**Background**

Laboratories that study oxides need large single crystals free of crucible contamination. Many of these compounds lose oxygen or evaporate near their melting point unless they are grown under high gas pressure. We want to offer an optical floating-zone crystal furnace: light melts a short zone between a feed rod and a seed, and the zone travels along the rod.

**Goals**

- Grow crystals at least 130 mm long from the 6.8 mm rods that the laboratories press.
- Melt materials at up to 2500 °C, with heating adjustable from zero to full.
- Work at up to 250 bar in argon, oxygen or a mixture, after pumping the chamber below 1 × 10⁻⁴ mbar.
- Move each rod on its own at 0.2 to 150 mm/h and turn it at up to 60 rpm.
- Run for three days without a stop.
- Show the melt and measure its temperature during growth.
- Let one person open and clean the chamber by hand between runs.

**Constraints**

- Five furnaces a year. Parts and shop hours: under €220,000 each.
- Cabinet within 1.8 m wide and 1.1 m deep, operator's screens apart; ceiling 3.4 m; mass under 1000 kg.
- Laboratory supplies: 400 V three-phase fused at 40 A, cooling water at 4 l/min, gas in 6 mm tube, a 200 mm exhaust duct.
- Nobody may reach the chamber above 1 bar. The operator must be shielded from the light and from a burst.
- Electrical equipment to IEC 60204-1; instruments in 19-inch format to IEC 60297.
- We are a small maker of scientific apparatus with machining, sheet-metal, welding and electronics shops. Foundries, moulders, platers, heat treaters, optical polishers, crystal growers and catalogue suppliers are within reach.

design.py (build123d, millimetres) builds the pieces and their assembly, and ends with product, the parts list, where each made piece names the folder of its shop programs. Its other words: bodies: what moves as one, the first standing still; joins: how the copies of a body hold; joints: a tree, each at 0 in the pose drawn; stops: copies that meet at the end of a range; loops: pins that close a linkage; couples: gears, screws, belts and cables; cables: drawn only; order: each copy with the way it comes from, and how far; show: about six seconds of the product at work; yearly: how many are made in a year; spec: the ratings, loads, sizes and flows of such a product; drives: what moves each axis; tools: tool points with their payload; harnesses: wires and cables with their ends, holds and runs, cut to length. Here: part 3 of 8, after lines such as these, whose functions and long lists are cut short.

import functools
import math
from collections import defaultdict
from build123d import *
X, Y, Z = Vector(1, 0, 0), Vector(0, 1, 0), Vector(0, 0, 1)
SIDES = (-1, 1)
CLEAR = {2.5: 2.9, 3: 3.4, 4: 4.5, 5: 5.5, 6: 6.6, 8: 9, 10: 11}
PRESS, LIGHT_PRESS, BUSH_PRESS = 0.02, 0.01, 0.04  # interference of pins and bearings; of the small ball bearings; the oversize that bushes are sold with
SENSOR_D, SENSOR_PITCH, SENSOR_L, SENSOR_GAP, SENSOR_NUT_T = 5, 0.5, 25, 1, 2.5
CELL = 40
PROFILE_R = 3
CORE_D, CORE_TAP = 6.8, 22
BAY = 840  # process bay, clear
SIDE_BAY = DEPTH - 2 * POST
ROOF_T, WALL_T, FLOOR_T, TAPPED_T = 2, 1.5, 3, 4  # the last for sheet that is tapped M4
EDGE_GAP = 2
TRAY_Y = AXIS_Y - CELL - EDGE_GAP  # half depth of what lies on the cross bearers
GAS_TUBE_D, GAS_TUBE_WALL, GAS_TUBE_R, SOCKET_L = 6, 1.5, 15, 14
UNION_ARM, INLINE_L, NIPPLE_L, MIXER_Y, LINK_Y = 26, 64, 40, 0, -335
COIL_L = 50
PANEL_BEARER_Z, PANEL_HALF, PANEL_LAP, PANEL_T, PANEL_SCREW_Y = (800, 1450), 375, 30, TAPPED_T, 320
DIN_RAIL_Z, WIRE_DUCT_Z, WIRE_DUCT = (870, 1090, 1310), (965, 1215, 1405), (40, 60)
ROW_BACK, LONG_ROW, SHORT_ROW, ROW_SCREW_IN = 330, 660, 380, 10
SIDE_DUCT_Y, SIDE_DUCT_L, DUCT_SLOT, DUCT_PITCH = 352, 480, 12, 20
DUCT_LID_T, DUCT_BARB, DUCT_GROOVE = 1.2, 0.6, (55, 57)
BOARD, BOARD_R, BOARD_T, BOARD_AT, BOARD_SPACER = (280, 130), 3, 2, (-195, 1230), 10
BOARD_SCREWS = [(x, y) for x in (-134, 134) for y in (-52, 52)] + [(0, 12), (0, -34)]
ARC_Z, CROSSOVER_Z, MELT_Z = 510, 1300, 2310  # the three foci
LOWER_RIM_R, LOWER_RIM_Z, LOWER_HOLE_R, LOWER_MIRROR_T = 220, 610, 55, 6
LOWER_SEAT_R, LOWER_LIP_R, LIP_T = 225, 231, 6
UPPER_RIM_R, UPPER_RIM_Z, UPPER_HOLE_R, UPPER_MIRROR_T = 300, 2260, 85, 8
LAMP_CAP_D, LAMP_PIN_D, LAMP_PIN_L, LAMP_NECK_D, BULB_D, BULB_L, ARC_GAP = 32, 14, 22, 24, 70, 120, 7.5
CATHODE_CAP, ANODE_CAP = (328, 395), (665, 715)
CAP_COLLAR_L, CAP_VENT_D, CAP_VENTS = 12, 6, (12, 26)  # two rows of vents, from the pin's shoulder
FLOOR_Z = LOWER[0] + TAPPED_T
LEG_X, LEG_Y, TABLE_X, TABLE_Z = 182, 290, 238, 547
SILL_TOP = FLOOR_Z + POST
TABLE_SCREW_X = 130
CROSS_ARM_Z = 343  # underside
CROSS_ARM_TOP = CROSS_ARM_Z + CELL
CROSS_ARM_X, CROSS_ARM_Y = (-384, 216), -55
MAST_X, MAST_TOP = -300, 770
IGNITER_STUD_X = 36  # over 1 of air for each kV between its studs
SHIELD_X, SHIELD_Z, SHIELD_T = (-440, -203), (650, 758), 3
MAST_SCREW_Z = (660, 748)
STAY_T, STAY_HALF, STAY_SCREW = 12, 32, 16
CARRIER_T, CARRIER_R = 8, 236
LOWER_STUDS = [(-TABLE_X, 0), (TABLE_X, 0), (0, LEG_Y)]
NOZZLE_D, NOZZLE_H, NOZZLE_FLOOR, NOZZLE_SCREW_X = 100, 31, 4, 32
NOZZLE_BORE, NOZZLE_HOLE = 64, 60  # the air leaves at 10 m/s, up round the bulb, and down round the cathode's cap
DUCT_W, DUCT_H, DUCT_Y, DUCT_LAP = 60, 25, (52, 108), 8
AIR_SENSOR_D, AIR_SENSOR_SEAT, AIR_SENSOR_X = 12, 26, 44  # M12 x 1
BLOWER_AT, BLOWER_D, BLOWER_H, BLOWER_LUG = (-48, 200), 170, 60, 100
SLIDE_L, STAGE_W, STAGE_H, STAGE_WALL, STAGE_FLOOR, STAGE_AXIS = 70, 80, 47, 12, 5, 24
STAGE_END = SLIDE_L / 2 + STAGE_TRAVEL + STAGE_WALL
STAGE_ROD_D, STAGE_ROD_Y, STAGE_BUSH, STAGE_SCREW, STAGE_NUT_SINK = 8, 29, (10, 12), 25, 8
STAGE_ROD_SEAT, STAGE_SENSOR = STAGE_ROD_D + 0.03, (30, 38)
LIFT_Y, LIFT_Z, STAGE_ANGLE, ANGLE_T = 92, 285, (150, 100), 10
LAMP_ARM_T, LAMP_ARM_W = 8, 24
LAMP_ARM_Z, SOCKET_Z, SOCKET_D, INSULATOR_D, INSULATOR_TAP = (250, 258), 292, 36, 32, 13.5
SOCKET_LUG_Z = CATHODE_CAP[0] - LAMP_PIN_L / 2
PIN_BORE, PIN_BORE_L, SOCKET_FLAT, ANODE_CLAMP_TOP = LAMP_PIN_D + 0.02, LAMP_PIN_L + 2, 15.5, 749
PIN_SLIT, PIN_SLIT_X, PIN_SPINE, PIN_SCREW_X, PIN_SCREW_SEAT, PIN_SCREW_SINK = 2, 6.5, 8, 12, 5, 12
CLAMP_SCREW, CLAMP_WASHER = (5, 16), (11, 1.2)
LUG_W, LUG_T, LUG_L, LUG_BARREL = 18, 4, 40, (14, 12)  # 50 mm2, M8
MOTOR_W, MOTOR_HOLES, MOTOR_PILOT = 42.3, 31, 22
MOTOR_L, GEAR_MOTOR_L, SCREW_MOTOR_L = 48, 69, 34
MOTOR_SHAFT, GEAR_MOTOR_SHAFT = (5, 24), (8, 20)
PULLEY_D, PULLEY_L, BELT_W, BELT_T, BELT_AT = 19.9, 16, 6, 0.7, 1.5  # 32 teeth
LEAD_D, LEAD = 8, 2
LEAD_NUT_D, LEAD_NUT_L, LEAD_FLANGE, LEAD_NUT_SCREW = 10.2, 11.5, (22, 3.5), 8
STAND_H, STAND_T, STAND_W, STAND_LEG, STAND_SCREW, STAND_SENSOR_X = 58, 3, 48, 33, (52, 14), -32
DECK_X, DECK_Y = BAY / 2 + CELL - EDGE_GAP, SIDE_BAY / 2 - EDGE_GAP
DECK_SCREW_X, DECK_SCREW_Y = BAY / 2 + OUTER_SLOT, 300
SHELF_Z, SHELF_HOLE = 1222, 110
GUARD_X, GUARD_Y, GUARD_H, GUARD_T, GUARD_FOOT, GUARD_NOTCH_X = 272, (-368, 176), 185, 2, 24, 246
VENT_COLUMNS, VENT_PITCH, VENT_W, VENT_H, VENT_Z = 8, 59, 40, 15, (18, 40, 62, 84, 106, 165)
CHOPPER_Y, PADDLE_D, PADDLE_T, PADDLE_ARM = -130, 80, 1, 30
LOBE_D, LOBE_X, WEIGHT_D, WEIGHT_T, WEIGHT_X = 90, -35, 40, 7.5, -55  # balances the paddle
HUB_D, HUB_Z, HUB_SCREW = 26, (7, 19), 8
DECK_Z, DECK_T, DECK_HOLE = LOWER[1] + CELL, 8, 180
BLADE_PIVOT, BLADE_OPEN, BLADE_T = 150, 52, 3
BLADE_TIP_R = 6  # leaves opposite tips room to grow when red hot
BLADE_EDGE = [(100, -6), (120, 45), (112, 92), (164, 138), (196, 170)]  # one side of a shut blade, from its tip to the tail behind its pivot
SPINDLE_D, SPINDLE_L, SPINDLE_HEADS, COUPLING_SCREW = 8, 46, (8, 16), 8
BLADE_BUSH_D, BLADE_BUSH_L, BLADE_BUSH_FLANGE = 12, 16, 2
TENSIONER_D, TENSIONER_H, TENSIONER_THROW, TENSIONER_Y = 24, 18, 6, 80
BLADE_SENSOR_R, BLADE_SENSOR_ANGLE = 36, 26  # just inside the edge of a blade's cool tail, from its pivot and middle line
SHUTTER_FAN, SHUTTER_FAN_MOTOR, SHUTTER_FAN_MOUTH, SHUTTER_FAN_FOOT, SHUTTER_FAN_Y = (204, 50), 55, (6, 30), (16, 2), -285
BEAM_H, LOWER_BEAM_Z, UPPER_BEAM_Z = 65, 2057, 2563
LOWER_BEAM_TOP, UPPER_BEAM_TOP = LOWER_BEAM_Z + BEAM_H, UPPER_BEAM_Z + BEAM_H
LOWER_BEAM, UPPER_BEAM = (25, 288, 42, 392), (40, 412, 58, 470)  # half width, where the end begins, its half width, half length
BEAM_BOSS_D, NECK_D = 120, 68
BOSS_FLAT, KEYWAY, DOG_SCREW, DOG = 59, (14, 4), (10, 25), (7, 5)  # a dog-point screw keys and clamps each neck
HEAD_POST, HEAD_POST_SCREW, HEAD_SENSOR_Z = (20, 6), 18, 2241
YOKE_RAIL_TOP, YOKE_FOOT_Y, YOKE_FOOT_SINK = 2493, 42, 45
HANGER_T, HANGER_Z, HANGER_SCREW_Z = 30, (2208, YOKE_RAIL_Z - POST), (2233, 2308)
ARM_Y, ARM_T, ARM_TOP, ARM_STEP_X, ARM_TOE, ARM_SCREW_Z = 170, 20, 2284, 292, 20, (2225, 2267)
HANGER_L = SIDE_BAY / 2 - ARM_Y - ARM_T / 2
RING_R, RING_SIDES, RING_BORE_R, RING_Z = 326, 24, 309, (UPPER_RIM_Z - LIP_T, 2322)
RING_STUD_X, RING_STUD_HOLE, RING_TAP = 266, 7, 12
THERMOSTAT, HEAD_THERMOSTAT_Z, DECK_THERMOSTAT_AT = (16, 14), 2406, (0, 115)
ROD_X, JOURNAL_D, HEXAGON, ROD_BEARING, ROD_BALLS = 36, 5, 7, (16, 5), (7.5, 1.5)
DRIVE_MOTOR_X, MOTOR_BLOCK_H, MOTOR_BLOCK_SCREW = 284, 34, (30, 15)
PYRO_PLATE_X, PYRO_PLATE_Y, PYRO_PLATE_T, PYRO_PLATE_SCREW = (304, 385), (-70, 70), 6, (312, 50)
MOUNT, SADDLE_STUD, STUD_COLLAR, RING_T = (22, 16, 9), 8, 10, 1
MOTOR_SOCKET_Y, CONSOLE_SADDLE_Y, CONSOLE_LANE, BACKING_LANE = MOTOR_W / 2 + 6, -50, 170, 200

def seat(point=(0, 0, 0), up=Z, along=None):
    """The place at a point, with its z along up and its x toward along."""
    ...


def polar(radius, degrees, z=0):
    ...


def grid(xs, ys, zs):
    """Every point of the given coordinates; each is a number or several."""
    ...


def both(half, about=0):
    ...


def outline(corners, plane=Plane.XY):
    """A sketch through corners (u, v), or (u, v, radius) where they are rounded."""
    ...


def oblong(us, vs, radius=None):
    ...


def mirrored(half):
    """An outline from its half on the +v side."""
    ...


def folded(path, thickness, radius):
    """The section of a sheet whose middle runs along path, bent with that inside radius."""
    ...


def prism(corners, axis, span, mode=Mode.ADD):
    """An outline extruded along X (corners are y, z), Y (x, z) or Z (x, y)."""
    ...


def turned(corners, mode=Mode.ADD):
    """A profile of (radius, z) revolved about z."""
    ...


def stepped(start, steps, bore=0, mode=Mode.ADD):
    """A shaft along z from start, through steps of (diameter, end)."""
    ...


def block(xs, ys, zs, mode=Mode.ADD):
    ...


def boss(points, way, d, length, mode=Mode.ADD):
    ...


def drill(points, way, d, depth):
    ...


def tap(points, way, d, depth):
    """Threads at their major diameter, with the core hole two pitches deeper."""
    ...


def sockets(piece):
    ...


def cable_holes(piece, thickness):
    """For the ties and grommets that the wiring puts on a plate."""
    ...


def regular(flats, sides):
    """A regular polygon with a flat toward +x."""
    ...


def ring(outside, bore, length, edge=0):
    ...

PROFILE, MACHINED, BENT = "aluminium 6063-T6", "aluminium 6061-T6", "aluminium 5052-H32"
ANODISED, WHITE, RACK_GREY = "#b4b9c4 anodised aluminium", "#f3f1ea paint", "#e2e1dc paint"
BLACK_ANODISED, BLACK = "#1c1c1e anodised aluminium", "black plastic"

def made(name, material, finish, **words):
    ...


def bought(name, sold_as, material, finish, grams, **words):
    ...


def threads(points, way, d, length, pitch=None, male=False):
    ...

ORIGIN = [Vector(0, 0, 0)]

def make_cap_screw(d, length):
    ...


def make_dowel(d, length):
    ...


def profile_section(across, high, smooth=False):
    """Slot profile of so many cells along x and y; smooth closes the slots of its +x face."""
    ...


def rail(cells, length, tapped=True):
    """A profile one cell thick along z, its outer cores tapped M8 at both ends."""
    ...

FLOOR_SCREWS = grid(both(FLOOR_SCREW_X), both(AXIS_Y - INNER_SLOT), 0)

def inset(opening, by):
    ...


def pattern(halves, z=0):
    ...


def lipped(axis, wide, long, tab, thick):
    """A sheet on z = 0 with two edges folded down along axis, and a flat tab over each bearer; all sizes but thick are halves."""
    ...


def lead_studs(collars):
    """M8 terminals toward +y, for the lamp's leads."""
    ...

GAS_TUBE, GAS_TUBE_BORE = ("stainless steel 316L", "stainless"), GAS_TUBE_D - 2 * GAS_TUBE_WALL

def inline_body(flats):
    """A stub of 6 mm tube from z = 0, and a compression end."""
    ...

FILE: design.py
@bought("Burst disc", "burst disc 345 bar in a holder for 6 mm tube, 316", "stainless steel 316", "stainless", 110)
def make_burst_disc():
    with BuildPart() as part:
        inline_body(22)
        drill(ORIGIN, Z, GAS_TUBE_BORE, INLINE_L - 31)
    return part.part


@bought("Shut-off valve", "solenoid valve for 6 mm tube, 316, for oxygen at 400 bar, seat 0.3, shut without current, 24 V 3 W", "stainless steel 316", "stainless", 320)
def make_shut_off_valve():
    with BuildPart() as part:
        inline_body(19)
        boss([(0, 0, INLINE_L / 2)], X, 14, 14)
        boss([(14, 0, INLINE_L / 2)], X, 30, COIL_L - 14)
        sockets("Shut-off valve")
        Hole(GAS_TUBE_BORE / 2)
    return part.part


@bought("Pressure switch", "diaphragm pressure switch with 6 mm tube stub, 316, opens above 0.5 bar, bears 600 bar, 24 V 4 A", "stainless steel 316", "stainless", 150)
def make_pressure_switch():  # the door locks are released through it
    with BuildPart() as part:
        stepped(0, [(GAS_TUBE_D, SOCKET_L + 4), (26, INLINE_L)])
        prism(regular(27, 6), Z, (SOCKET_L + 4, INLINE_L / 2))
        sockets("Pressure switch")
        drill(ORIGIN, Z, GAS_TUBE_BORE, SOCKET_L + 10)
    return part.part


@bought("Flow switch", "water flow switch 2 l/min for 6 mm tube, reed contact, 24 V", "brass", "brass", 160)
def make_flow_switch():
    with BuildPart() as part:
        inline_body(24)
        sockets("Flow switch")
        Hole(2)
    return part.part


# ---- Mounting plate and its devices
def on_panel(y, z, along=-Y):
    return seat((-PANEL_T, y, z), -X, along)


def row_screws(length, z=0):
    return grid(both(length / 2 - ROW_SCREW_IN), 0, z)


PANEL_SCREWS = grid(0, both(PANEL_SCREW_Y), PANEL_BEARER_Z)
ROWS = [("Long", LONG_ROW), ("Short", SHORT_ROW), ("Short", SHORT_ROW)]
DIN_RAILS, WIRE_DUCTS = [[(f"{size} {kind}", on_panel(ROW_BACK - length / 2, z), length) for (size, length), z in zip(ROWS, heights)] for kind, heights in (("rail", DIN_RAIL_Z), ("duct", WIRE_DUCT_Z))]
WIRE_DUCTS.append(("Side duct", on_panel(SIDE_DUCT_Y, sum(WIRE_DUCT_Z[::2]) / 2, Z), SIDE_DUCT_L))
BOARD_SEAT = on_panel(*BOARD_AT)


@made("Mounting plate", "galvanised steel DX51D", "zinc steel")
def make_mounting_plate():
    with BuildPart() as part:
        prism(oblong(both(PANEL_HALF), inset(PANEL_BEARER_Z, -PANEL_LAP), 3), X, (-PANEL_T, 0))
        drill(PANEL_SCREWS, -X, CLEAR[6], PANEL_T)
        for _, place, length in DIN_RAILS + WIRE_DUCTS:
            with Locations(place):
                drill(row_screws(length), -Z, 4, PANEL_T)
        with Locations(BOARD_SEAT):
            drill(BOARD_SCREWS, -Z, 3, PANEL_T)
        cable_holes("Mounting plate", PANEL_T)
    return part.part


@made("Motor board", "FR4", "#1d5a34 plastic")
def make_motor_board():
    with BuildPart() as part:
        prism(oblong(both(BOARD[0] / 2), both(BOARD[1] / 2), BOARD_R), Z, (0, BOARD_T))
        drill(BOARD_SCREWS, Z, 3.2, BOARD_T)
    return part.part


def standoff(thread, flats, high, depth):
    with BuildPart() as part:
        prism(regular(flats, 6), Z, (0, high))
        boss(ORIGIN, -Z, thread, 6)
        drill([Z * high], -Z, thread, depth)
    return part.part


@bought("Standoff", "hexagon standoff M3 x 10, male and female", "brass", "nickel", 1.9, threads=threads(ORIGIN, -Z, 3, 6, male=True) + threads([Z * BOARD_SPACER], -Z, 3, 7))
def make_standoff():
    return standoff(3, 5.5, BOARD_SPACER, 7)


def din_rail(length):
    with BuildPart() as part:
        prism([(v, u) for u, v in mirrored([(0, 13.5), (6.5, 13.5), (6.5, 17.5), (7.5, 17.5), (7.5, 12.5), (1, 12.5)])], X, both(length / 2))
        drill(row_screws(length), Z, CLEAR[4], 1)
    return part.part


@bought("Long rail", f"top-hat rail 35 x 7.5, EN 60715, {LONG_ROW} long", "mild steel", "zinc steel", 230)
def make_long_rail():
    return din_rail(LONG_ROW)


@bought("Short rail", f"top-hat rail 35 x 7.5, EN 60715, {SHORT_ROW} long", "mild steel", "zinc steel", 125)
def make_short_rail():
    return din_rail(SHORT_ROW)


def wire_duct(length, openings=()):
    """Its fingers are broken out where another duct meets it."""
    wide, high = WIRE_DUCT
    with BuildPart() as part:
        block(both(length / 2), both(wide / 2), (0, high))
        block(both(length / 2), both(wide / 2 - 1.5), (2, high), Mode.SUBTRACT)
        with Locations((0, 0, high)), GridLocations(DUCT_PITCH, 1, length // DUCT_PITCH - 1, 1):
            Box(DUCT_SLOT, wide, 2 * (high - 10), mode=Mode.SUBTRACT)
        for x in openings:
            block(both(wide / 2, x), (-wide, 0), (10, high), Mode.SUBTRACT)
        for y in both(wide / 2):
            block(both(length / 2), both(DUCT_BARB, y), DUCT_GROOVE, Mode.SUBTRACT)
        drill(row_screws(length), Z, CLEAR[4], 2)
    return part.part


def duct_lid(length):
    (wide, high), (low, ledge) = WIRE_DUCT, DUCT_GROOVE
    side, outside = wide / 2, wide / 2 + DUCT_LID_T
    leg = [(side, high), (side, ledge), (side - DUCT_BARB, ledge), (side, low), (outside, low), (outside, high + DUCT_LID_T)]
    with BuildPart() as part:
        prism(leg + [(-y, z) for y, z in leg[::-1]], X, both(length / 2))
    return part.part


@bought("Long duct lid", f"lid for wiring duct 40 wide, {LONG_ROW} long", "PVC", "grey plastic", 58)
def make_long_duct_lid():
    return duct_lid(LONG_ROW)


@bought("Short duct lid", f"lid for wiring duct 40 wide, {SHORT_ROW} long", "PVC", "grey plastic", 33)
def make_short_duct_lid():
    return duct_lid(SHORT_ROW)


@bought("Side duct lid", f"lid for wiring duct 40 wide, {SIDE_DUCT_L} long", "PVC", "grey plastic", 42)
def make_side_duct_lid():
    return duct_lid(SIDE_DUCT_L)


@bought("Long duct", f"slotted wiring duct 40 x 60, {LONG_ROW} long", "PVC", "grey plastic", 170)
def make_long_duct():
    return wire_duct(LONG_ROW)


@bought("Short duct", f"slotted wiring duct 40 x 60, {SHORT_ROW} long", "PVC", "grey plastic", 93)
def make_short_duct():
    return wire_duct(SHORT_ROW)


@bought("Side duct", f"slotted wiring duct 40 x 60, {SIDE_DUCT_L} long", "PVC", "grey plastic", 115)
def make_side_duct():
    return wire_duct(SIDE_DUCT_L, [z - sum(WIRE_DUCT_Z[::2]) / 2 for z in WIRE_DUCT_Z])


DIN_SIZES = {  # along the rail, across it, depth, height of the front, depth of the shoulders, wire entries above and below
    "End clamp": (10, 45, 30, 30, 20, 0), "Mains terminals": (71.4, 47.7, 42, 33.4, 31.5, 7), "Control terminals": (540, 47.7, 42, 33.4, 31.5, 108),
    "Lamp breaker": (53.4, 85, 68, 45, 44, 3), "Breaker": (17.8, 85, 68, 45, 44, 1), "Contactor": (45, 85, 97, 51, 68, 6), "Relay": (12.4, 90, 76, 60, 50, 2),
    "Control supply": (85, 125, 128, 110, 115, 4), "Safety relay": (45, 100, 115, 80, 95, 7), "Protector": (42, 90, 110, 70, 95, 6),
    "Controller": (130, 100, 69.5, 60, 55, 14), "Analogue module": (45, 100, 69.5, 60, 55, 6),
}
DIN_CASE, DIN_GREY = "PA6-GF30 V0", "light grey plastic"


def entries(name, side):
    wide, high, _, _, shoulder, poles = DIN_SIZES[name]
    return grid([wide * ((k + 0.5) / poles - 0.5) for k in range(poles)], side * high / 2, 7.5 + min(0.55 * shoulder, 25))


def din_device(name):
    """On an EN 60715 rail along x that lies on z = 0."""
    wide, high, deep, nose, shoulder, poles = DIN_SIZES[name]
    with BuildPart() as part:
        half = [(7.5, 17.6), (6.3, 17.6), (6.3, 16), (2, 16), (2, high / 2), (7.5 + shoulder, high / 2), (7.5 + shoulder, nose / 2), (7.5 + deep, nose / 2)]
        prism([(v, u) for u, v in mirrored(half)], X, both(wide / 2))
        for side in SIDES if poles else ():
            drill(entries(name, side), Y * -side, min(0.7 * wide / poles, 8), 8)
    return part.part


@bought("End clamp", "clip-on end clamp for a 35 mm rail, 10 wide", "PA6", "grey plastic", 12)
def make_end_clamp():
    return din_device("End clamp")


@bought("Mains terminals", "row of 7 rail terminals 10 mm2 57 A, 3 of them earthing terminals clamped to the rail", DIN_CASE, DIN_GREY, 125)
def make_mains_terminals():
    return din_device("Mains terminals")


@bought("Control terminals", "row of 108 rail terminals 2.5 mm2 24 A, 5 wide, 7 of them earthing terminals clamped to the rail", DIN_CASE, DIN_GREY, 790)
def make_control_terminals():
    return din_device("Control terminals")


@bought("Lamp breaker", "circuit breaker 3-pole C16 400 V", DIN_CASE, DIN_GREY, 204)
def make_lamp_breaker():
    return din_device("Lamp breaker")


@bought("Breaker", "circuit breaker 1-pole C6 230 V", DIN_CASE, DIN_GREY, 67)
def make_breaker():
    return din_device("Breaker")


@bought("Contactor", "contactor 4-pole 25 A with mirror contact, coil 24 V DC", DIN_CASE, DIN_GREY, 254)
def make_contactor():
    return din_device("Contactor")


@bought("Relay", "coupling relay 12.4 wide, coil 24 V DC, contact 230 V 6 A", DIN_CASE, DIN_GREY, 29)
def make_relay():
    return din_device("Relay")


@bought("Control supply", "rail power supply 24 V 20 A 480 W", DIN_CASE, DIN_GREY, 1040)
def make_control_supply():
    return din_device("Control supply")


@bought("Safety relay", "two-channel safety relay 45 wide, with feedback loop and monitored manual reset, 24 V", DIN_CASE, "yellow plastic", 193)
def make_safety_relay():
    return din_device("Safety relay")


@bought("Protector", "electronic circuit protector 24 V, 6 channels, 1 to 8 A", DIN_CASE, DIN_GREY, 420)
def make_protector():
    return din_device("Protector")


@bought("Controller", "rail controller with field bus, 14 inputs, 10 relay outputs of 2 A in two groups, 24 V 12 W", "PC V0", DIN_GREY, 520)
def make_controller():
    return din_device("Controller")


@bought("Analogue module", "rail controller module, 4 analogue inputs, 2 outputs, 24 V 2 W", "PC V0", DIN_GREY, 220)
def make_analogue_module():
    return din_device("Analogue module")


# ---- Motors, belts and screws
MOTOR_SCREWS = pattern((MOTOR_HOLES / 2, MOTOR_HOLES / 2))
STEPPER = "NEMA stepper motor 17, 42 x 48, D shaft 5, 0.55 N m, 24 V 1.7 A"
GEAR_STEPPER = "NEMA stepper motor 17 with planetary gearbox 27:1, D shaft 8, 3 N m, 24 V 1.3 A"
SCREW_STEPPER = "lead screw stepper motor 17 x 34, Tr8 x 2, 55 long, with nut, 24 V 1.3 A"
LEAD_SCREW = "lead screw Tr8 x 2 with flanged nut, 322 long, ends turned to 5"
LEAD_NUT_SCREWS = grid(0, both(LEAD_NUT_SCREW), 0)


def motor_case(piece, length, shaft, stator, through=False):
    """Its face on z = 0, the body below; stator is the length of the laminations."""
    with BuildPart() as part:
        block(both(MOTOR_W / 2), both(MOTOR_W / 2), (-length, 0))
        chamfer(part.edges().filter_by(Axis.Z), 4)
        stepped(8 - length, [(2 * MOTOR_W, 8 - length + stator)], 50, Mode.SUBTRACT)
        boss(ORIGIN, Z, MOTOR_PILOT, 2)
        block(both(8), (MOTOR_W / 2, MOTOR_SOCKET_Y), (-length, 8 - length))
        sockets(piece)
        drill([(0, 0, 2)], -Z, shaft + 0.1, 22)
        drill(MOTOR_SCREWS, -Z, *((CLEAR[3], length) if through else (3, 6)))
    return part.part


def motor_shaft(d, length):
    with BuildPart() as part:
        stepped(-20, [(d, length)])
        block((d / 2 - 0.5, d), both(d), (4, length), Mode.SUBTRACT)
    return part.part


@bought("Stepper case", STEPPER, "steel", "#8b8d90 paint", 360, threads=threads(MOTOR_SCREWS, -Z, 3, 6))
def make_stepper_case():
    return motor_case("Stepper case", MOTOR_L, MOTOR_SHAFT[0], 31)


@bought("Stepper shaft", STEPPER, "steel", "steel", 7)
def make_stepper_shaft():
    return motor_shaft(*MOTOR_SHAFT)


@bought("Gear stepper case", GEAR_STEPPER, "steel", "#a9abad paint", 480, threads=threads(MOTOR_SCREWS, -Z, 3, 6))
def make_gear_stepper_case():
    return motor_case("Gear stepper case", GEAR_MOTOR_L, GEAR_MOTOR_SHAFT[0], 17)


@bought("Gear stepper shaft", GEAR_STEPPER, "steel", "steel", 15)
def make_gear_stepper_shaft():
    return motor_shaft(*GEAR_MOTOR_SHAFT)


@bought("Stage motor case", SCREW_STEPPER, "steel", "black paint", 220)
def make_stage_motor_case():
    return motor_case("Stage motor case", SCREW_MOTOR_L, LEAD_D, 17, through=True)


@bought("Stage motor screw", SCREW_STEPPER, "stainless steel 304", "rolled steel", 27, threads=threads([(0, 0, 3)], Z, LEAD_D, STAGE_END - 3, LEAD, male=True))
def make_stage_motor_screw():
    with BuildPart() as part:
        stepped(-20, [(LEAD_D, STAGE_END)])
    return part.part


def lead_nut():
    """Its flange bears on z = 0 from below."""
    with BuildPart() as part:
        stepped(-LEAD_FLANGE[1], [(LEAD_FLANGE[0], 0), (LEAD_NUT_D, LEAD_NUT_L)], LEAD_D)
        drill(LEAD_NUT_SCREWS, -Z, CLEAR[3], LEAD_FLANGE[1])
    return part.part


LEAD_NUT_THREAD = threads([(0, 0, -LEAD_FLANGE[1])], Z, LEAD_D, LEAD_FLANGE[1] + LEAD_NUT_L, LEAD)


@bought("Stage nut", SCREW_STEPPER, "brass", "brass", 14, threads=LEAD_NUT_THREAD)
def make_stage_nut():
    return lead_nut()


@bought("Pull nut", LEAD_SCREW, "bronze", "bronze", 14, threads=LEAD_NUT_THREAD)
def make_pull_nut():
    return lead_nut()


PULLEY_SET_Z = 12.5


def pulley(bore):  # teeth drawn as their outside circle
    with BuildPart() as part:
        stepped(0, [(25, 1), (PULLEY_D, 8), (25, 9), (18, PULLEY_L)], bore)
        drill([(0, 0, PULLEY_SET_Z)], X, 3, 9)
    return part.part


@bought("Pulley bore 5", "timing pulley GT2, 32 teeth, 6 mm belt, bore 5", "aluminium", BLACK_ANODISED, 12, threads=threads([(2.5, 0, PULLEY_SET_Z)], X, 3, 6.5))
def make_pulley_bore_5():
    return pulley(5)


@bought("Pulley bore 8", "timing pulley GT2, 32 teeth, 6 mm belt, bore 8", "aluminium", BLACK_ANODISED, 11, threads=threads([(4, 0, PULLEY_SET_Z)], X, 3, 5))
def make_pulley_bore_8():
    return pulley(8)


@bought("Drive belt", "timing belt round-tooth 2 mm, 6 wide, endless, 560 long, 280 teeth", "rubber", "black rubber", 5)
def make_drive_belt():  # its back only
    with BuildPart() as part:
        with BuildSketch(Plane.XY.offset(BELT_AT)):
            SlotCenterToCenter(DRIVE_MOTOR_X - ROD_X, PULLEY_D + 2 * BELT_T)
            SlotCenterToCenter(DRIVE_MOTOR_X - ROD_X, PULLEY_D, mode=Mode.SUBTRACT)
        extrude(amount=BELT_W)
    return part.part


@bought("Shutter belt", "timing belt round-tooth 2 mm, 6 wide, endless, 1264 long, 632 teeth", "rubber", "black rubber", 11)
def make_shutter_belt():  # its back only
    with BuildPart() as part:
        with BuildSketch(Plane.XY.offset(BELT_AT)):
            for radius, mode in ((PULLEY_D / 2 + BELT_T, Mode.ADD), (PULLEY_D / 2, Mode.SUBTRACT)):
                RectangleRounded(2 * (BLADE_PIVOT + radius), 2 * (BLADE_PIVOT + radius), radius, mode=mode)
        extrude(amount=BELT_W)
    return part.part


STAND_SCREWS = grid(STAND_SCREW[0], both(STAND_SCREW[1]), 0)


@made("Motor stand", "steel DC01", "zinc steel")
def make_motor_stand():
    top, foot = STAND_H - STAND_T / 2, STAND_T / 2
    with BuildPart() as part:
        prism(folded([(STAND_SENSOR_X - 8, top), (STAND_LEG, top), (STAND_LEG, foot), (STAND_SCREW[0] + 9, foot)], STAND_T, STAND_T), Y, both(STAND_W / 2))
        drill(ORIGIN, Z, MOTOR_PILOT + 0.4, STAND_H)
        drill(MOTOR_SCREWS, Z, CLEAR[3], STAND_H)
        drill(STAND_SCREWS, Z, CLEAR[4], STAND_T)
        drill([(STAND_SENSOR_X, 0, 0)], Z, SENSOR_D, STAND_H)
    return part.part


# ---- Lamp table and lower mirror
TABLE_SCREWS = pattern((TABLE_SCREW_X, LEG_Y))
STAGE_SCREWS = pattern((STAGE_SCREW, STAGE_SCREW))
LEG_L, TIE_L = TABLE_Z - CELL - SILL_TOP, 2 * LEG_Y - CELL

@made("Bay floor", "steel DC01", "#3a3a36 paint")
def make_bay_floor():
    with BuildPart() as part:
        lipped(Y, DECK_X, DECK_Y, (BAY / 2 - EDGE_GAP, TRAY_Y), TAPPED_T)
        drill(FLOOR_SCREWS + TABLE_SCREWS, Z, CLEAR[6], TAPPED_T)
        drill(pattern((LEG_X, LEG_Y)), Z, CLEAR[6], TAPPED_T)  # the key reaches the legs' screws
        drill(STAGE_SCREWS, Z, 4, TAPPED_T)
        cable_holes("Bay floor", TAPPED_T)
    return part.part


def bar(cells, span, upright=(), level=(), level_z=0):
    """A profile along x with holes for screws and keys: upright ones along z, level ones along y."""
    with BuildPart() as part:
        extrude(Plane.YZ.offset(span[0]) * profile_section(1, cells), amount=span[1] - span[0])
        if upright:
            drill(grid(upright, 0, -cells * CELL / 2), Z, 6.5, cells * CELL)
        if level:
            drill(grid(level, -CELL / 2, level_z), Y, 6, CELL)
    return part.part


@made("Table sill", PROFILE, BLACK_ANODISED)
def make_table_sill():
    return bar(2, both(LEG_X + CELL / 2), both(LEG_X), both(LEG_X), CELL / 2)


@made("Table rail", PROFILE, ANODISED)
def make_table_rail():
    return bar(1, both(TABLE_X + CELL / 2), both(LEG_X), both(TABLE_X))


@made("Table leg", PROFILE, ANODISED)
def make_table_leg():
    with BuildPart() as part:
        extrude(profile_section(1, 1, smooth=True), amount=LEG_L)
        drill(grid(0, 0, (0, LEG_L - CORE_TAP)), Z, 8, CORE_TAP)
        drill([(-CELL / 2, 0, CROSS_ARM_Z - CELL / 2 - SILL_TOP)], X, 6, CELL)
    return part.part


@made("Table tie", PROFILE, ANODISED)
def make_table_tie():
    return rail(1, TIE_L)


@made("Cross arm", PROFILE, ANODISED)
def make_cross_arm():
    return bar(1, CROSS_ARM_X, (*both(LEG_X), MAST_X))


@made("Blower arm", PROFILE, ANODISED)
def make_blower_arm():
    return bar(1, both(LEG_X + CELL / 2), both(LEG_X))


@made("Mast", PROFILE, ANODISED)
def make_mast():
    return rail(1, MAST_TOP - CROSS_ARM_TOP)


STAY_SCREWS = grid(-TABLE_X, both(STAY_SCREW), 0)


@made("Mast stay", MACHINED, ANODISED)
def make_mast_stay():
    with BuildPart() as part:
        prism(oblong((MAST_X - 45, CELL / 2 - TABLE_X), both(STAY_HALF), 4), Z, (0, STAY_T))
        prism(oblong(both(CELL / 2 + 0.15, MAST_X), both(CELL / 2 + 0.15), PROFILE_R), Z, (0, STAY_T), Mode.SUBTRACT)
        drill(STAY_SCREWS, Z, CLEAR[6], STAY_T)
    return part.part


@made("Igniter shield", BENT, "#9a9fb2 anodised aluminium")
def make_igniter_shield():
    (left, right), (low, high) = SHIELD_X, SHIELD_Z
    with BuildPart() as part:
        prism([(left, low, 45), (right, low, 3), (right, high, 3), (left, high, 45)], Y, (-SHIELD_T, 0))
        drill(grid(MAST_X, 0, MAST_SCREW_Z), -Y, CLEAR[6], SHIELD_T)
    return part.part


IGNITER_STUDS = grid(both(IGNITER_STUD_X), 75 + STUD_COLLAR, sum(MAST_SCREW_Z) / 2)


@bought("Igniter", "xenon lamp igniter 40 kV, 160 A, 230 V", "epoxy and copper", BLACK, 1500)
def make_igniter():
    with BuildPart() as part:
        block(both(15), (0, 3), inset(MAST_SCREW_Z, -9))
        prism(oblong(both(50), inset(MAST_SCREW_Z, 9), 5), Y, (0, 75))
        lead_studs(IGNITER_STUDS)
        drill(grid(0, 0, MAST_SCREW_Z), Y, CLEAR[6], 3)
    return part.part


def ellipsoid(foci, rim_r, rim_z):
    """Middle height and half axes of the ellipse with these foci that passes through the rim."""
    long = sum(math.hypot(rim_r, rim_z - focus) for focus in foci) / 2
    return sum(foci) / 2, math.sqrt(long**2 - ((foci[1] - foci[0]) / 2) ** 2), long


LOWER_ELLIPSE = ellipsoid((ARC_Z, CROSSOVER_Z), LOWER_RIM_R, LOWER_RIM_Z)
UPPER_ELLIPSE = ellipsoid((CROSSOVER_Z, MELT_Z), UPPER_RIM_R, UPPER_RIM_Z)
CARRIER_Z = LOWER_RIM_Z - LIP_T - CARRIER_T


def reflector(ellipse, wall, radii, heights, rim=None):
    middle, short, long = ellipse
    with BuildPart() as part:
        with BuildSketch(Plane.XZ):
            with Locations((0, middle)):
                Ellipse(short + wall, long + wall)
            add(outline(oblong(radii, heights)), mode=Mode.INTERSECT)
            if rim:
                add(outline(rim))
            with Locations((0, middle)):
                Ellipse(short, long, mode=Mode.SUBTRACT)
        revolve(axis=Axis.Z)
    return part.part


@made("Lower mirror", MACHINED, "#a5a3a8 anodised aluminium", inside="chrome")
def make_lower_mirror():
    under, inner = LOWER_RIM_Z - LIP_T, LOWER_RIM_R - 10
    rim = [(inner, CARRIER_Z), (LOWER_SEAT_R, CARRIER_Z), (LOWER_SEAT_R, under), (LOWER_LIP_R, under), (LOWER_LIP_R, LOWER_RIM_Z), (inner, LOWER_RIM_Z)]
    return reflector(LOWER_ELLIPSE, LOWER_MIRROR_T, (LOWER_HOLE_R, LOWER_LIP_R), (0, CARRIER_Z), rim)


@made("Mirror carrier", MACHINED, "#55555a anodised aluminium")
def make_mirror_carrier():
    with BuildPart() as part:
        with BuildSketch():
            Circle(CARRIER_R)
            for stud in LOWER_STUDS:
                SlotCenterPoint(Vector(stud) * 0.8, stud, 24)
            Circle(LOWER_SEAT_R + 0.2, mode=Mode.SUBTRACT)
        extrude(amount=CARRIER_T)
        drill(LOWER_STUDS, Z, CLEAR[6], CARRIER_T)
    return part.part


NOZZLE_SCREWS = grid(both(NOZZLE_SCREW_X), CROSS_ARM_Y, 0)
BLOWER_SCREWS = grid(both(BLOWER_LUG, BLOWER_AT[0]), BLOWER_AT[1], 0)
AIR_SENSOR = seat((AIR_SENSOR_X, 0, NOZZLE_H / 2), X)


def duct_section(grow, radius=None):
    return oblong(both(DUCT_W / 2 + grow), both(DUCT_H / 2 + grow, NOZZLE_H / 2), radius or 4 + grow)


@made("Air nozzle", MACHINED, ANODISED)
def make_air_nozzle():
    mouth, neck, foot = DUCT_Y[0] + DUCT_LAP, DUCT_W / 2 + 4, NOZZLE_SCREW_X + 10
    with BuildPart() as part:
        for half, corners, high in ((foot, oblong(both(foot), (CROSS_ARM_Y - 12, 0), 6), NOZZLE_FLOOR), (neck, oblong(both(neck), (0, mouth)), NOZZLE_H)):
            with BuildSketch() as plan:
                Circle(NOZZLE_D / 2)
                add(outline(corners))
                fillet([v for v in plan.vertices() if math.isclose(abs(v.X), half) and abs(v.Y) < NOZZLE_D / 2], 10)
            extrude(amount=high)
        stepped(0, [(NOZZLE_HOLE, NOZZLE_FLOOR), (NOZZLE_BORE, NOZZLE_H)], mode=Mode.SUBTRACT)
        prism(duct_section(-2, 6.5), Y, (0, mouth), Mode.SUBTRACT)
        prism(duct_section(0.1), Y, (DUCT_Y[0], mouth), Mode.SUBTRACT)
        drill(NOZZLE_SCREWS, Z, CLEAR[6], NOZZLE_FLOOR)
        with Locations(AIR_SENSOR):
            drill(ORIGIN, Z, AIR_SENSOR_SEAT, NOZZLE_D / 2)
            drill(ORIGIN, -Z, AIR_SENSOR_D, AIR_SENSOR_X)
    return part.part


@bought("Air flow sensor", "calorimetric air flow monitor M12 x 1, 2 to 20 m/s, PNP 24 V 1 W, plug M12", "stainless steel", "stainless", 60, threads=threads(ORIGIN, -Z, AIR_SENSOR_D, 8, 1, male=True))
def make_air_flow_sensor():  # releases the lamp
    with BuildPart() as part:
        stepped(-17, [(7, -8), (AIR_SENSOR_D, 0), (16, 32)])
        sockets("Air flow sensor")
        prism(regular(17, 6), Z, (0, 8))
    return part.part


@made("Air duct", PROFILE, BLACK_ANODISED)
def make_air_duct():
    with BuildPart() as part:
        prism(duct_section(0), Y, DUCT_Y)
        prism(duct_section(-2), Y, DUCT_Y, Mode.SUBTRACT)
    return part.part


@bought("Blower", "EC radial blower 170, 230 V 170 W, 180 m3/h at 1200 Pa", "aluminium", "black paint", 1400)
def make_blower():
    mouth = DUCT_Y[1] - DUCT_LAP
    with BuildPart() as part:
        boss([BLOWER_AT], Z, BLOWER_D, BLOWER_H)
        block(both(DUCT_W / 2 + 4), (mouth, BLOWER_AT[1]), (0, NOZZLE_H))
        prism(oblong(both(BLOWER_LUG + 10, BLOWER_AT[0]), both(12, BLOWER_AT[1]), 6), Z, (0, NOZZLE_FLOOR))
        drill([(*BLOWER_AT, NOZZLE_FLOOR)], Z, 100, BLOWER_H)
        boss([BLOWER_AT], Z, 60, BLOWER_H - 15)
        prism(duct_section(-2), Y, (mouth, BLOWER_AT[1] - 32), Mode.SUBTRACT)
        prism(duct_section(0.1), Y, (mouth, DUCT_Y[1]), Mode.SUBTRACT)
        drill(BLOWER_SCREWS, Z, CLEAR[6], NOZZLE_FLOOR)
    return part.part


# ---- Lamp stage and lamp
STAGE_RODS = grid(-STAGE_END, both(STAGE_ROD_Y), STAGE_AXIS)
STAGE_MOTOR = seat((-STAGE_END, 0, STAGE_AXIS), X, -Z)
STAGE_NUT = seat((STAGE_NUT_SINK - SLIDE_L / 2, 0, STAGE_AXIS), X, Z)
STAGE_HOME = seat((STAGE_WALL - STAGE_END - SENSOR_GAP, *STAGE_SENSOR), X)
LIFT = seat((0, LIFT_Y, LIFT_Z), -Y, -Z)


@made("Stage base", MACHINED, BLACK_ANODISED)
def make_stage_base():
    with BuildPart() as part:
        block(both(STAGE_END), both(STAGE_W / 2), (0, STAGE_H - 2))
        block(both(STAGE_END - STAGE_WALL), both(STAGE_W / 2), (STAGE_FLOOR, STAGE_H), Mode.SUBTRACT)
        drill(STAGE_RODS, X, STAGE_ROD_SEAT, 2 * STAGE_END)
        drill(STAGE_SCREWS, Z, CLEAR[4], STAGE_FLOOR)
        drill([(-STAGE_END, *STAGE_SENSOR)], X, SENSOR_D, STAGE_WALL)
        with Locations(STAGE_MOTOR):
            drill(ORIGIN, Z, MOTOR_PILOT + 0.1, STAGE_WALL)
            drill(MOTOR_SCREWS, Z, 3, STAGE_WALL)
    return part.part


@made("Stage slide", MACHINED, BLACK_ANODISED)
def make_stage_slide():
    with BuildPart() as part:
        block(both(SLIDE_L / 2), both(STAGE_W / 2), (STAGE_FLOOR + 4, STAGE_H))
        drill(STAGE_RODS, X, STAGE_BUSH[0], 2 * STAGE_END)
        tap([p + Z * STAGE_H for p in STAGE_SCREWS], -Z, 4, 12)
        with Locations(STAGE_NUT):
            drill(ORIGIN, -Z, LEAD_FLANGE[0] + 2, STAGE_NUT_SINK)
            drill(ORIGIN, Z, LEAD_NUT_D + 0.2, SLIDE_L)
            tap(LEAD_NUT_SCREWS, Z, 3, 7)
    return part.part


@bought("Stage rod", "precision shaft 8 h6 x 110, hardened and ground", "hardened shaft steel", "ground steel", 43)
def make_stage_rod():
    return make_dowel(STAGE_ROD_D, 2 * STAGE_END)


@bought("Stage bush", "wrapped bush 8 x 10 x 12, PTFE lined", "bronze", "bronze", 3)
def make_stage_bush():
    return ring(STAGE_BUSH[0] + BUSH_PRESS, STAGE_ROD_D + 0.04, STAGE_BUSH[1])


def angle_section(corner, legs, wall):
    """The corners of an angle's section; its legs run so far from its outer corner."""
    (u, v), (du, dv) = corner, (math.copysign(wall, leg) for leg in legs)
    return [(u, v), (u + legs[0], v), (u + legs[0], v + dv), (u + du, v + dv), (u + du, v + legs[1]), (u, v + legs[1])]


@made("Stage angle", MACHINED, BLACK_ANODISED)
def make_stage_angle():
    low = FLOOR_Z + 2 * STAGE_H
    with BuildPart() as part:
        prism(angle_section((LIFT_Y + ANGLE_T, low), (-STAGE_ANGLE[0], STAGE_ANGLE[1]), ANGLE_T), X, both(STAGE_W / 2))
        drill([p + Z * low for p in STAGE_SCREWS], Z, CLEAR[4], ANGLE_T)
        with Locations(LIFT):
            drill(STAGE_SCREWS, -Z, 4, ANGLE_T)
        cable_holes("Stage angle", ANGLE_T)
    return part.part


@made("Lamp arm", MACHINED, BLACK_ANODISED)
def make_lamp_arm():
    back = LIFT_Y - STAGE_H
    plate = oblong(both(SLIDE_L / 2), (back - LAMP_ARM_T, back))
    with BuildPart() as part:
        with BuildSketch(Plane.XY.offset(LAMP_ARM_Z[0])) as plan:
            add(outline(plate))
            Rectangle(LAMP_ARM_W, back, align=(Align.CENTER, Align.MIN))
            Circle(SOCKET_D / 2)
            fillet([v for v in plan.vertices() if math.isclose(abs(v.X), LAMP_ARM_W / 2)], 9)
        extrude(amount=LAMP_ARM_Z[1] - LAMP_ARM_Z[0])
        prism(plate, Z, both(SLIDE_L / 2, LIFT_Z))
        drill([(0, 0, LAMP_ARM_Z[0])], Z, CLEAR[6], LAMP_ARM_Z[1] - LAMP_ARM_Z[0])
        with Locations(LIFT):
            drill(STAGE_SCREWS, Z, CLEAR[4], STAGE_H + LAMP_ARM_T)
    return part.part


@made("Lamp insulator", "PEEK", BLACK)
def make_lamp_insulator():
    with BuildPart() as part:
        stepped(LAMP_ARM_Z[1], [(INSULATOR_D, SOCKET_Z)])
        tap([(0, 0, LAMP_ARM_Z[1])], Z, 6, INSULATOR_TAP)
        tap([(0, 0, SOCKET_Z)], -Z, 6, INSULATOR_TAP)
    return part.part


LAMP_LUGS = [seat((-SOCKET_FLAT, 0, SOCKET_LUG_Z), -X, -Y), seat((0, 0, ANODE_CLAMP_TOP), Z, Y - X)]  # cathode, anode
PIN_SCREWS = grid(PIN_SCREW_X, -PIN_SCREW_SEAT, (SOCKET_LUG_Z, ANODE_CAP[1] + LAMP_PIN_L / 2))


def pin_collar(mouth, inward, screw):
    """A slit collar as long as the lamp's pin. A cross cut leaves it on a spine, so that the screw draws it shut all round the pin."""
    floor = mouth + inward * PIN_BORE_L
    drill([Z * mouth], Z * inward, PIN_BORE, PIN_BORE_L)
    block((PIN_SLIT_X, SOCKET_D), both(PIN_SLIT / 2), both(2 * PIN_BORE_L, mouth), Mode.SUBTRACT)
    block((-PIN_SPINE, SOCKET_D), both(SOCKET_D), (floor - inward * PIN_SLIT, floor), Mode.SUBTRACT)
    drill([screw], -Y, PIN_SCREW_SINK, SOCKET_D)
    drill([screw], Y, CLEAR[CLAMP_SCREW[0]], PIN_SCREW_SEAT)
    drill([screw], Y, CLAMP_SCREW[0], SOCKET_D)


@made("Lamp socket", "brass C360", "nickel")
def make_lamp_socket():
    with BuildPart() as part:
        stepped(SOCKET_Z, [(SOCKET_D, CATHODE_CAP[0])])
        chamfer(part.edges().filter_by(GeomType.CIRCLE), 1)
        drill([Z * SOCKET_Z], Z, 6, CATHODE_CAP[0] - SOCKET_Z)
        pin_collar(CATHODE_CAP[0], -1, PIN_SCREWS[0])
        block((-SOCKET_D, -SOCKET_FLAT), both(SOCKET_D / 2), (CATHODE_CAP[0] - LAMP_PIN_L, CATHODE_CAP[0]), Mode.SUBTRACT)  # the cathode's lug lies here
        drill([(0, 0, SOCKET_LUG_Z)], -X, 8, SOCKET_D / 2)
    return part.part


@made("Anode clamp", "brass C360", "nickel")
def make_anode_clamp():  # carried by the lamp, which is free to grow
    with BuildPart() as part:
        stepped(ANODE_CAP[1], [(SOCKET_D, ANODE_CLAMP_TOP)])
        chamfer(part.edges().filter_by(GeomType.CIRCLE), 1)
        drill([Z * ANODE_CAP[1]], Z, 8, ANODE_CLAMP_TOP - ANODE_CAP[1])
        pin_collar(ANODE_CAP[1], 1, PIN_SCREWS[1])
    return part.part


@bought("Clamp screw", "cap screw M5 x 16 under a captive conical spring washer, DIN 6900-5, stainless", "stainless steel 316", "stainless", 4.8, threads=threads(ORIGIN, -Z, *CLAMP_SCREW, male=True))
def make_clamp_screw():  # the washer, drawn pressed flat from 1.55 high, keeps the collar tight through the lamp's heat cycles
    (d, length), (washer, thick) = CLAMP_SCREW, CLAMP_WASHER
    with BuildPart() as part:
        add(Pos(0, 0, thick) * make_cap_screw(d, length + thick))
        stepped(0, [(washer, thick)])
    return part.part


@bought("Cable lug", "bare ring terminal 50 mm2, M8, narrow palm", "copper", "tin", 42)
def make_cable_lug():
    outside, bore = LUG_BARREL
    with BuildPart() as part:
        prism(mirrored([(-LUG_W / 2, LUG_W / 2, 6), (12, LUG_W / 2), (22, 3)]), Z, (0, LUG_T))
        boss([(LUG_L, 0, outside / 2 + 0.5)], -X, outside, 24)
        drill([(LUG_L, 0, outside / 2 + 0.5)], -X, bore, 1)  # the crimped strands fill the barrel
        drill(ORIGIN, Z, 8.4, LUG_T)
    return part.part


LAMP = "xenon short-arc lamp 5000 W, 32 V 155 A, caps 32, pins 14"


@bought("Lamp bulb", LAMP, "quartz glass", "clear", 260)
def make_lamp_bulb():
    with BuildPart() as part:
        with BuildSketch(Plane.XZ):
            add(outline(oblong((0, LAMP_NECK_D / 2), (CATHODE_CAP[1], ANODE_CAP[0]))))
            with Locations((0, ARC_Z)):
                Ellipse(BULB_D / 2, BULB_L / 2)
                Ellipse(BULB_D / 2 - 3.5, BULB_L / 2 - 3.5, mode=Mode.SUBTRACT)
            add(outline(oblong((3, BULB_D), (CATHODE_CAP[1], ANODE_CAP[0]))), mode=Mode.INTERSECT)
        revolve(axis=Axis.Z)
    return part.part


def lamp_cap(shoulder, mouth):
    """A vented sleeve with a collar round the bulb's neck."""
    way = math.copysign(1, mouth - shoulder)
    stepped(shoulder - way * LAMP_PIN_L, [(LAMP_PIN_D, shoulder), (LAMP_CAP_D - 2, mouth - way * CAP_COLLAR_L), (LAMP_CAP_D, mouth)])
    for angle in range(45, 360, 90):
        drill([polar(LAMP_CAP_D / 2, angle, shoulder + way * z) for z in CAP_VENTS], -polar(1, angle), CAP_VENT_D, 4)


@bought("Lamp cathode", LAMP, "tungsten and nickel", "nickel", 240)
def make_lamp_cathode():
    tip = ARC_Z - ARC_GAP / 2
    with BuildPart() as part:
        lamp_cap(*CATHODE_CAP)
        stepped(CATHODE_CAP[1], [(6, tip - 25)])
        turned([(0, tip - 25), (5, tip - 25), (5, tip - 12), (0.4, tip), (0, tip)])
    return part.part


@bought("Lamp anode", LAMP, "tungsten and nickel", "nickel", 500)
def make_lamp_anode():
    tip = ARC_Z + ARC_GAP / 2
    with BuildPart() as part:
        turned([(0, tip), (4, tip), (12.5, tip + 8), (12.5, tip + 34), (3, tip + 40), (0, tip + 40)])
        stepped(tip + 40, [(6, ANODE_CAP[0])])
        lamp_cap(*ANODE_CAP[::-1])
    return part.part


# ---- Chopper and power shutter
DECK_SCREWS = pattern((DECK_SCREW_X, DECK_SCREW_Y))
GUARD_SCREWS = grid(both(GUARD_X + 15), inset(GUARD_Y, 60), 0)
HUB_SCREWS = grid(0, both(HUB_SCREW), 0)
BLADE_PIVOTS = [Rot(0, 0, 90 * k - 90) * Pos(BLADE_PIVOT, BLADE_PIVOT) for k in range(4)]  # the first is driven
BLADE_SENSORS = [(BLADE_PIVOTS[2] * Pos(polar(BLADE_SENSOR_R, 45 + angle))).position for angle in (-BLADE_SENSOR_ANGLE, BLADE_OPEN + BLADE_SENSOR_ANGLE)]  # shut, open
SHUTTER_FAN_SCREWS = grid(both(SHUTTER_FAN[0] / 2 - 12), -(SHUTTER_FAN[1] + SHUTTER_FAN_FOOT[0]) / 2, 0)
SHUTTER_STAND = seat((BLADE_PIVOT, -BLADE_PIVOT, 0), -Z)
TENSIONER = seat((-BLADE_PIVOT - (PULLEY_D + TENSIONER_D) / 2 - BELT_T, TENSIONER_Y, 0), -Z, Y)  # its screw


@made("Shelf", BENT, "#a9abb8 anodised aluminium")
def make_shelf():
    with BuildPart() as part:
        lipped(X, DECK_Y, BAY / 2 - EDGE_GAP, (DECK_X, DECK_Y - 10), TAPPED_T)
        drill(ORIGIN, Z, SHELF_HOLE, TAPPED_T)
        drill(DECK_SCREWS, Z, CLEAR[6], TAPPED_T)
        drill(GUARD_SCREWS + [p + Y * CHOPPER_Y for p in STAND_SCREWS], Z, 4, TAPPED_T)
        cable_holes("Shelf", TAPPED_T)
    return part.part


@made("Chopper guard", BENT, "#c6c7c1 paint")
def make_chopper_guard():
    half = GUARD_T / 2
    side, top, (front, back) = GUARD_X - half, GUARD_H - half, inset(GUARD_Y, half)
    with BuildPart() as part:
        hat = [(v, u) for u, v in mirrored([(half, GUARD_X + GUARD_FOOT), (half, side), (top, side)])]
        prism(folded(hat, GUARD_T, GUARD_T), Y, inset(GUARD_Y, 3 * GUARD_T))
        prism(folded([(front, 0.5), (front, top), (back, top), (back, 0.5)], GUARD_T, GUARD_T), X, both(GUARD_X - 3 * GUARD_T))
        with BuildSketch(Plane.XZ):
            with Locations(*grid(0, VENT_Z, 0)), GridLocations(VENT_PITCH, 1, VENT_COLUMNS, 1):
                Rectangle(VENT_W, VENT_H)
        extrude(amount=-GUARD_Y[0], both=True, mode=Mode.SUBTRACT)
        drill(ORIGIN, Z, SHELF_HOLE, GUARD_H)
        drill(GUARD_SCREWS, Z, CLEAR[4], GUARD_T)
        drill([(GUARD_NOTCH_X, GUARD_Y[1], 6)], -Y, 24, GUARD_T)  # for the motor's lead
    return part.part


@made("Chopper hub", MACHINED, "aluminium")
def make_chopper_hub():
    with BuildPart() as part:
        stepped(HUB_Z[0], [(HUB_D, HUB_Z[1])], MOTOR_SHAFT[0])
        drill(HUB_SCREWS, Z, 4, HUB_Z[1])
        drill([(0, 0, sum(HUB_Z) / 2)], X, 4, HUB_D / 2)
    return part.part


@made("Chopper paddle", "stainless steel 310", "stainless")
def make_chopper_paddle():
    with BuildPart() as part:
        with BuildSketch() as plan:
            Rectangle(-CHOPPER_Y, PADDLE_ARM, align=(Align.MIN, Align.CENTER))
            for x, d in ((LOBE_X, LOBE_D), (-CHOPPER_Y, PADDLE_D)):
                with Locations((x, 0)):
                    Circle(d / 2)
            fillet([v for v in plan.vertices() if math.isclose(abs(v.Y), PADDLE_ARM / 2)], 30)
        extrude(amount=PADDLE_T)
        drill(HUB_SCREWS + [(WEIGHT_X, 0, 0)], Z, CLEAR[4], PADDLE_T)
        drill(ORIGIN, Z, MOTOR_SHAFT[0] + 0.2, PADDLE_T)
    return part.part


@made("Chopper weight", "brass C360", "brass")
def make_chopper_weight():
    return ring(WEIGHT_D, 4, WEIGHT_T)


@made("Shutter deck", MACHINED, BLACK_ANODISED, threads=threads(BLADE_SENSORS, Z, SENSOR_D, DECK_T, SENSOR_PITCH))
def make_shutter_deck():
    with BuildPart() as part:
        prism(oblong(both(DECK_X), both(DECK_Y), 5), Z, (0, DECK_T))
        drill(ORIGIN, Z, DECK_HOLE, DECK_T)
        drill(DECK_SCREWS, Z, CLEAR[6], DECK_T)
        drill([pivot.position for pivot in BLADE_PIVOTS], Z, BLADE_BUSH_D, DECK_T)
        drill(BLADE_SENSORS, Z, SENSOR_D, DECK_T)
        drill([DECK_THERMOSTAT_AT] + [p + Y * SHUTTER_FAN_Y for p in SHUTTER_FAN_SCREWS], Z, 4, DECK_T)
        drill([TENSIONER.position], Z, 4, DECK_T)
        with Locations(SHUTTER_STAND):
            drill(STAND_SCREWS, -Z, 4, DECK_T)
        cable_holes("Shutter deck", DECK_T)
    return part.part


@bought("Shutter fan", "all-metal cross-flow fan 30 x 200, 100 m3/h, 24 V 8 W, with lead", "aluminium", "aluminium", 290)
def make_shutter_fan():  # a sheet of air at 5 m/s over and under the blades, toward the exhaust
    (long, high), (foot, foot_t) = SHUTTER_FAN, SHUTTER_FAN_FOOT
    inner, axis = long - 4, Vector(0, 0, high / 2)
    with BuildPart() as part:
        prism([(-high / 2, 0), (high / 2, 0), (high / 2, high, 12), (-high / 2, high, 4)], X, both(long / 2))
        drill([axis - X * inner / 2], X, high - 10, inner)
        block(both(inner / 2), (0, high / 2), SHUTTER_FAN_MOUTH, Mode.SUBTRACT)
        block(both(inner / 2), (5 - high / 2, 5), (high / 2, high), Mode.SUBTRACT)  # intake
        boss([axis - X * inner / 2], X, 30, inner)  # the rotor as a plain drum
        boss([axis + X * long / 2], X, high - 8, SHUTTER_FAN_MOTOR)
        block(both(long / 2), (-high / 2 - foot, -high / 2), (0, foot_t))
        drill(SHUTTER_FAN_SCREWS, Z, CLEAR[4], foot_t)
    return part.part


@made("Belt tensioner", "brass C360", "brass")
def make_belt_tensioner():  # an eccentric against the back of the belt, which travels only 9 mm
    with BuildPart() as part:
        stepped(0, [(TENSIONER_D, TENSIONER_H)])
        chamfer(part.edges().filter_by(GeomType.CIRCLE), 0.5)
        drill([(-TENSIONER_THROW, 0, 0)], Z, CLEAR[4], TENSIONER_H)
    return part.part


@bought("Blade bush", "flanged sintered bronze bush 8 x 12 x 16", "sintered bronze", "bronze", 8)
def make_blade_bush():
    with BuildPart() as part:
        stepped(-BLADE_BUSH_L, [(BLADE_BUSH_D + BUSH_PRESS, -BLADE_BUSH_FLANGE), (BLADE_BUSH_D + 4, 0)], SPINDLE_D)
    return part.part


def blade_spindle(head):  # neighbouring blades pass over each other
    with BuildPart() as part:
        stepped(-SPINDLE_L, [(SPINDLE_D - 0.04, 0), (HUB_D, head)])
        chamfer(part.edges().group_by(Axis.Z)[0], 0.5)
        drill(HUB_SCREWS, Z, 4, head)
    return part.part


@made("Low spindle", "stainless steel 303", "stainless")
def make_low_spindle():
    return blade_spindle(SPINDLE_HEADS[0])


@made("High spindle", "stainless steel 303", "stainless")
def make_high_spindle():
    return blade_spindle(SPINDLE_HEADS[1])


@made("Shutter blade", "stainless steel 310", "stainless")
def make_shutter_blade():
    tail = BLADE_EDGE[-1][0]
    corners = [(0.5, 0.5), *BLADE_EDGE, (tail, tail), *[(y, x) for x, y in BLADE_EDGE[::-1]]]
    with BuildPart() as part:
        prism([(x - BLADE_PIVOT, y - BLADE_PIVOT, 4 if k else BLADE_TIP_R) for k, (x, y) in enumerate(corners)], Z, (0, BLADE_T))
        drill(HUB_SCREWS, Z, CLEAR[4], BLADE_T)
    return part.part


COUPLING_SCREWS = grid(SPINDLE_D / 2, 0, both(COUPLING_SCREW))


@bought("Shaft coupling", "helical beam coupling 20 x 24, bores 8, tapped M4 for set screws", "aluminium", "aluminium", 16, threads=threads(COUPLING_SCREWS, X, 4, 6))
def make_shaft_coupling():
    with BuildPart() as part:
        stepped(-12, [(20, -4), (18, 4), (20, 12)], SPINDLE_D)
        drill([p - X for p in COUPLING_SCREWS], X, 4, 7)
    return part.part


# ---- Yoke and upper mirror
YOKE_FEET = pattern((DECK_SCREW_X, YOKE_FOOT_Y), YOKE_RAIL_TOP)
MOTOR_BLOCK_SCREWS = grid(MOTOR_BLOCK_SCREW[0], both(MOTOR_BLOCK_SCREW[1]), 0)
HANGER_TIE = Vector(0, HANGER_L - 30, HANGER_Z[0])
HOSE_SADDLE = Vector(LOWER_BEAM[3] - 16, LOWER_BEAM[2], LOWER_BEAM_Z + BEAM_H / 2)
SENSOR_SADDLE = Vector(LOWER_BEAM[1] - 20, 0, LOWER_BEAM_TOP)
RING_STUDS = pattern((RING_STUD_X, ARM_Y), RING_Z[0])
LOWER_KEY, UPPER_KEY = [seat((0, NECK_D / 2 - KEYWAY[1], z + BEAM_H / 2), Y, Z) for z in (LOWER_BEAM_Z, UPPER_BEAM_Z)]  # the floors of the keyways
HEAD_POST_SCREWS = grid(0, BOSS_FLAT, both(HEAD_POST_SCREW, LOWER_BEAM_Z + BEAM_H / 2))
PYRO_PLATE_SCREWS = grid(PYRO_PLATE_SCREW[0], both(PYRO_PLATE_SCREW[1]), RING_Z[0])


@made("Yoke rail", PROFILE, ANODISED)
def make_yoke_rail():
    return rail(4, SIDE_BAY)
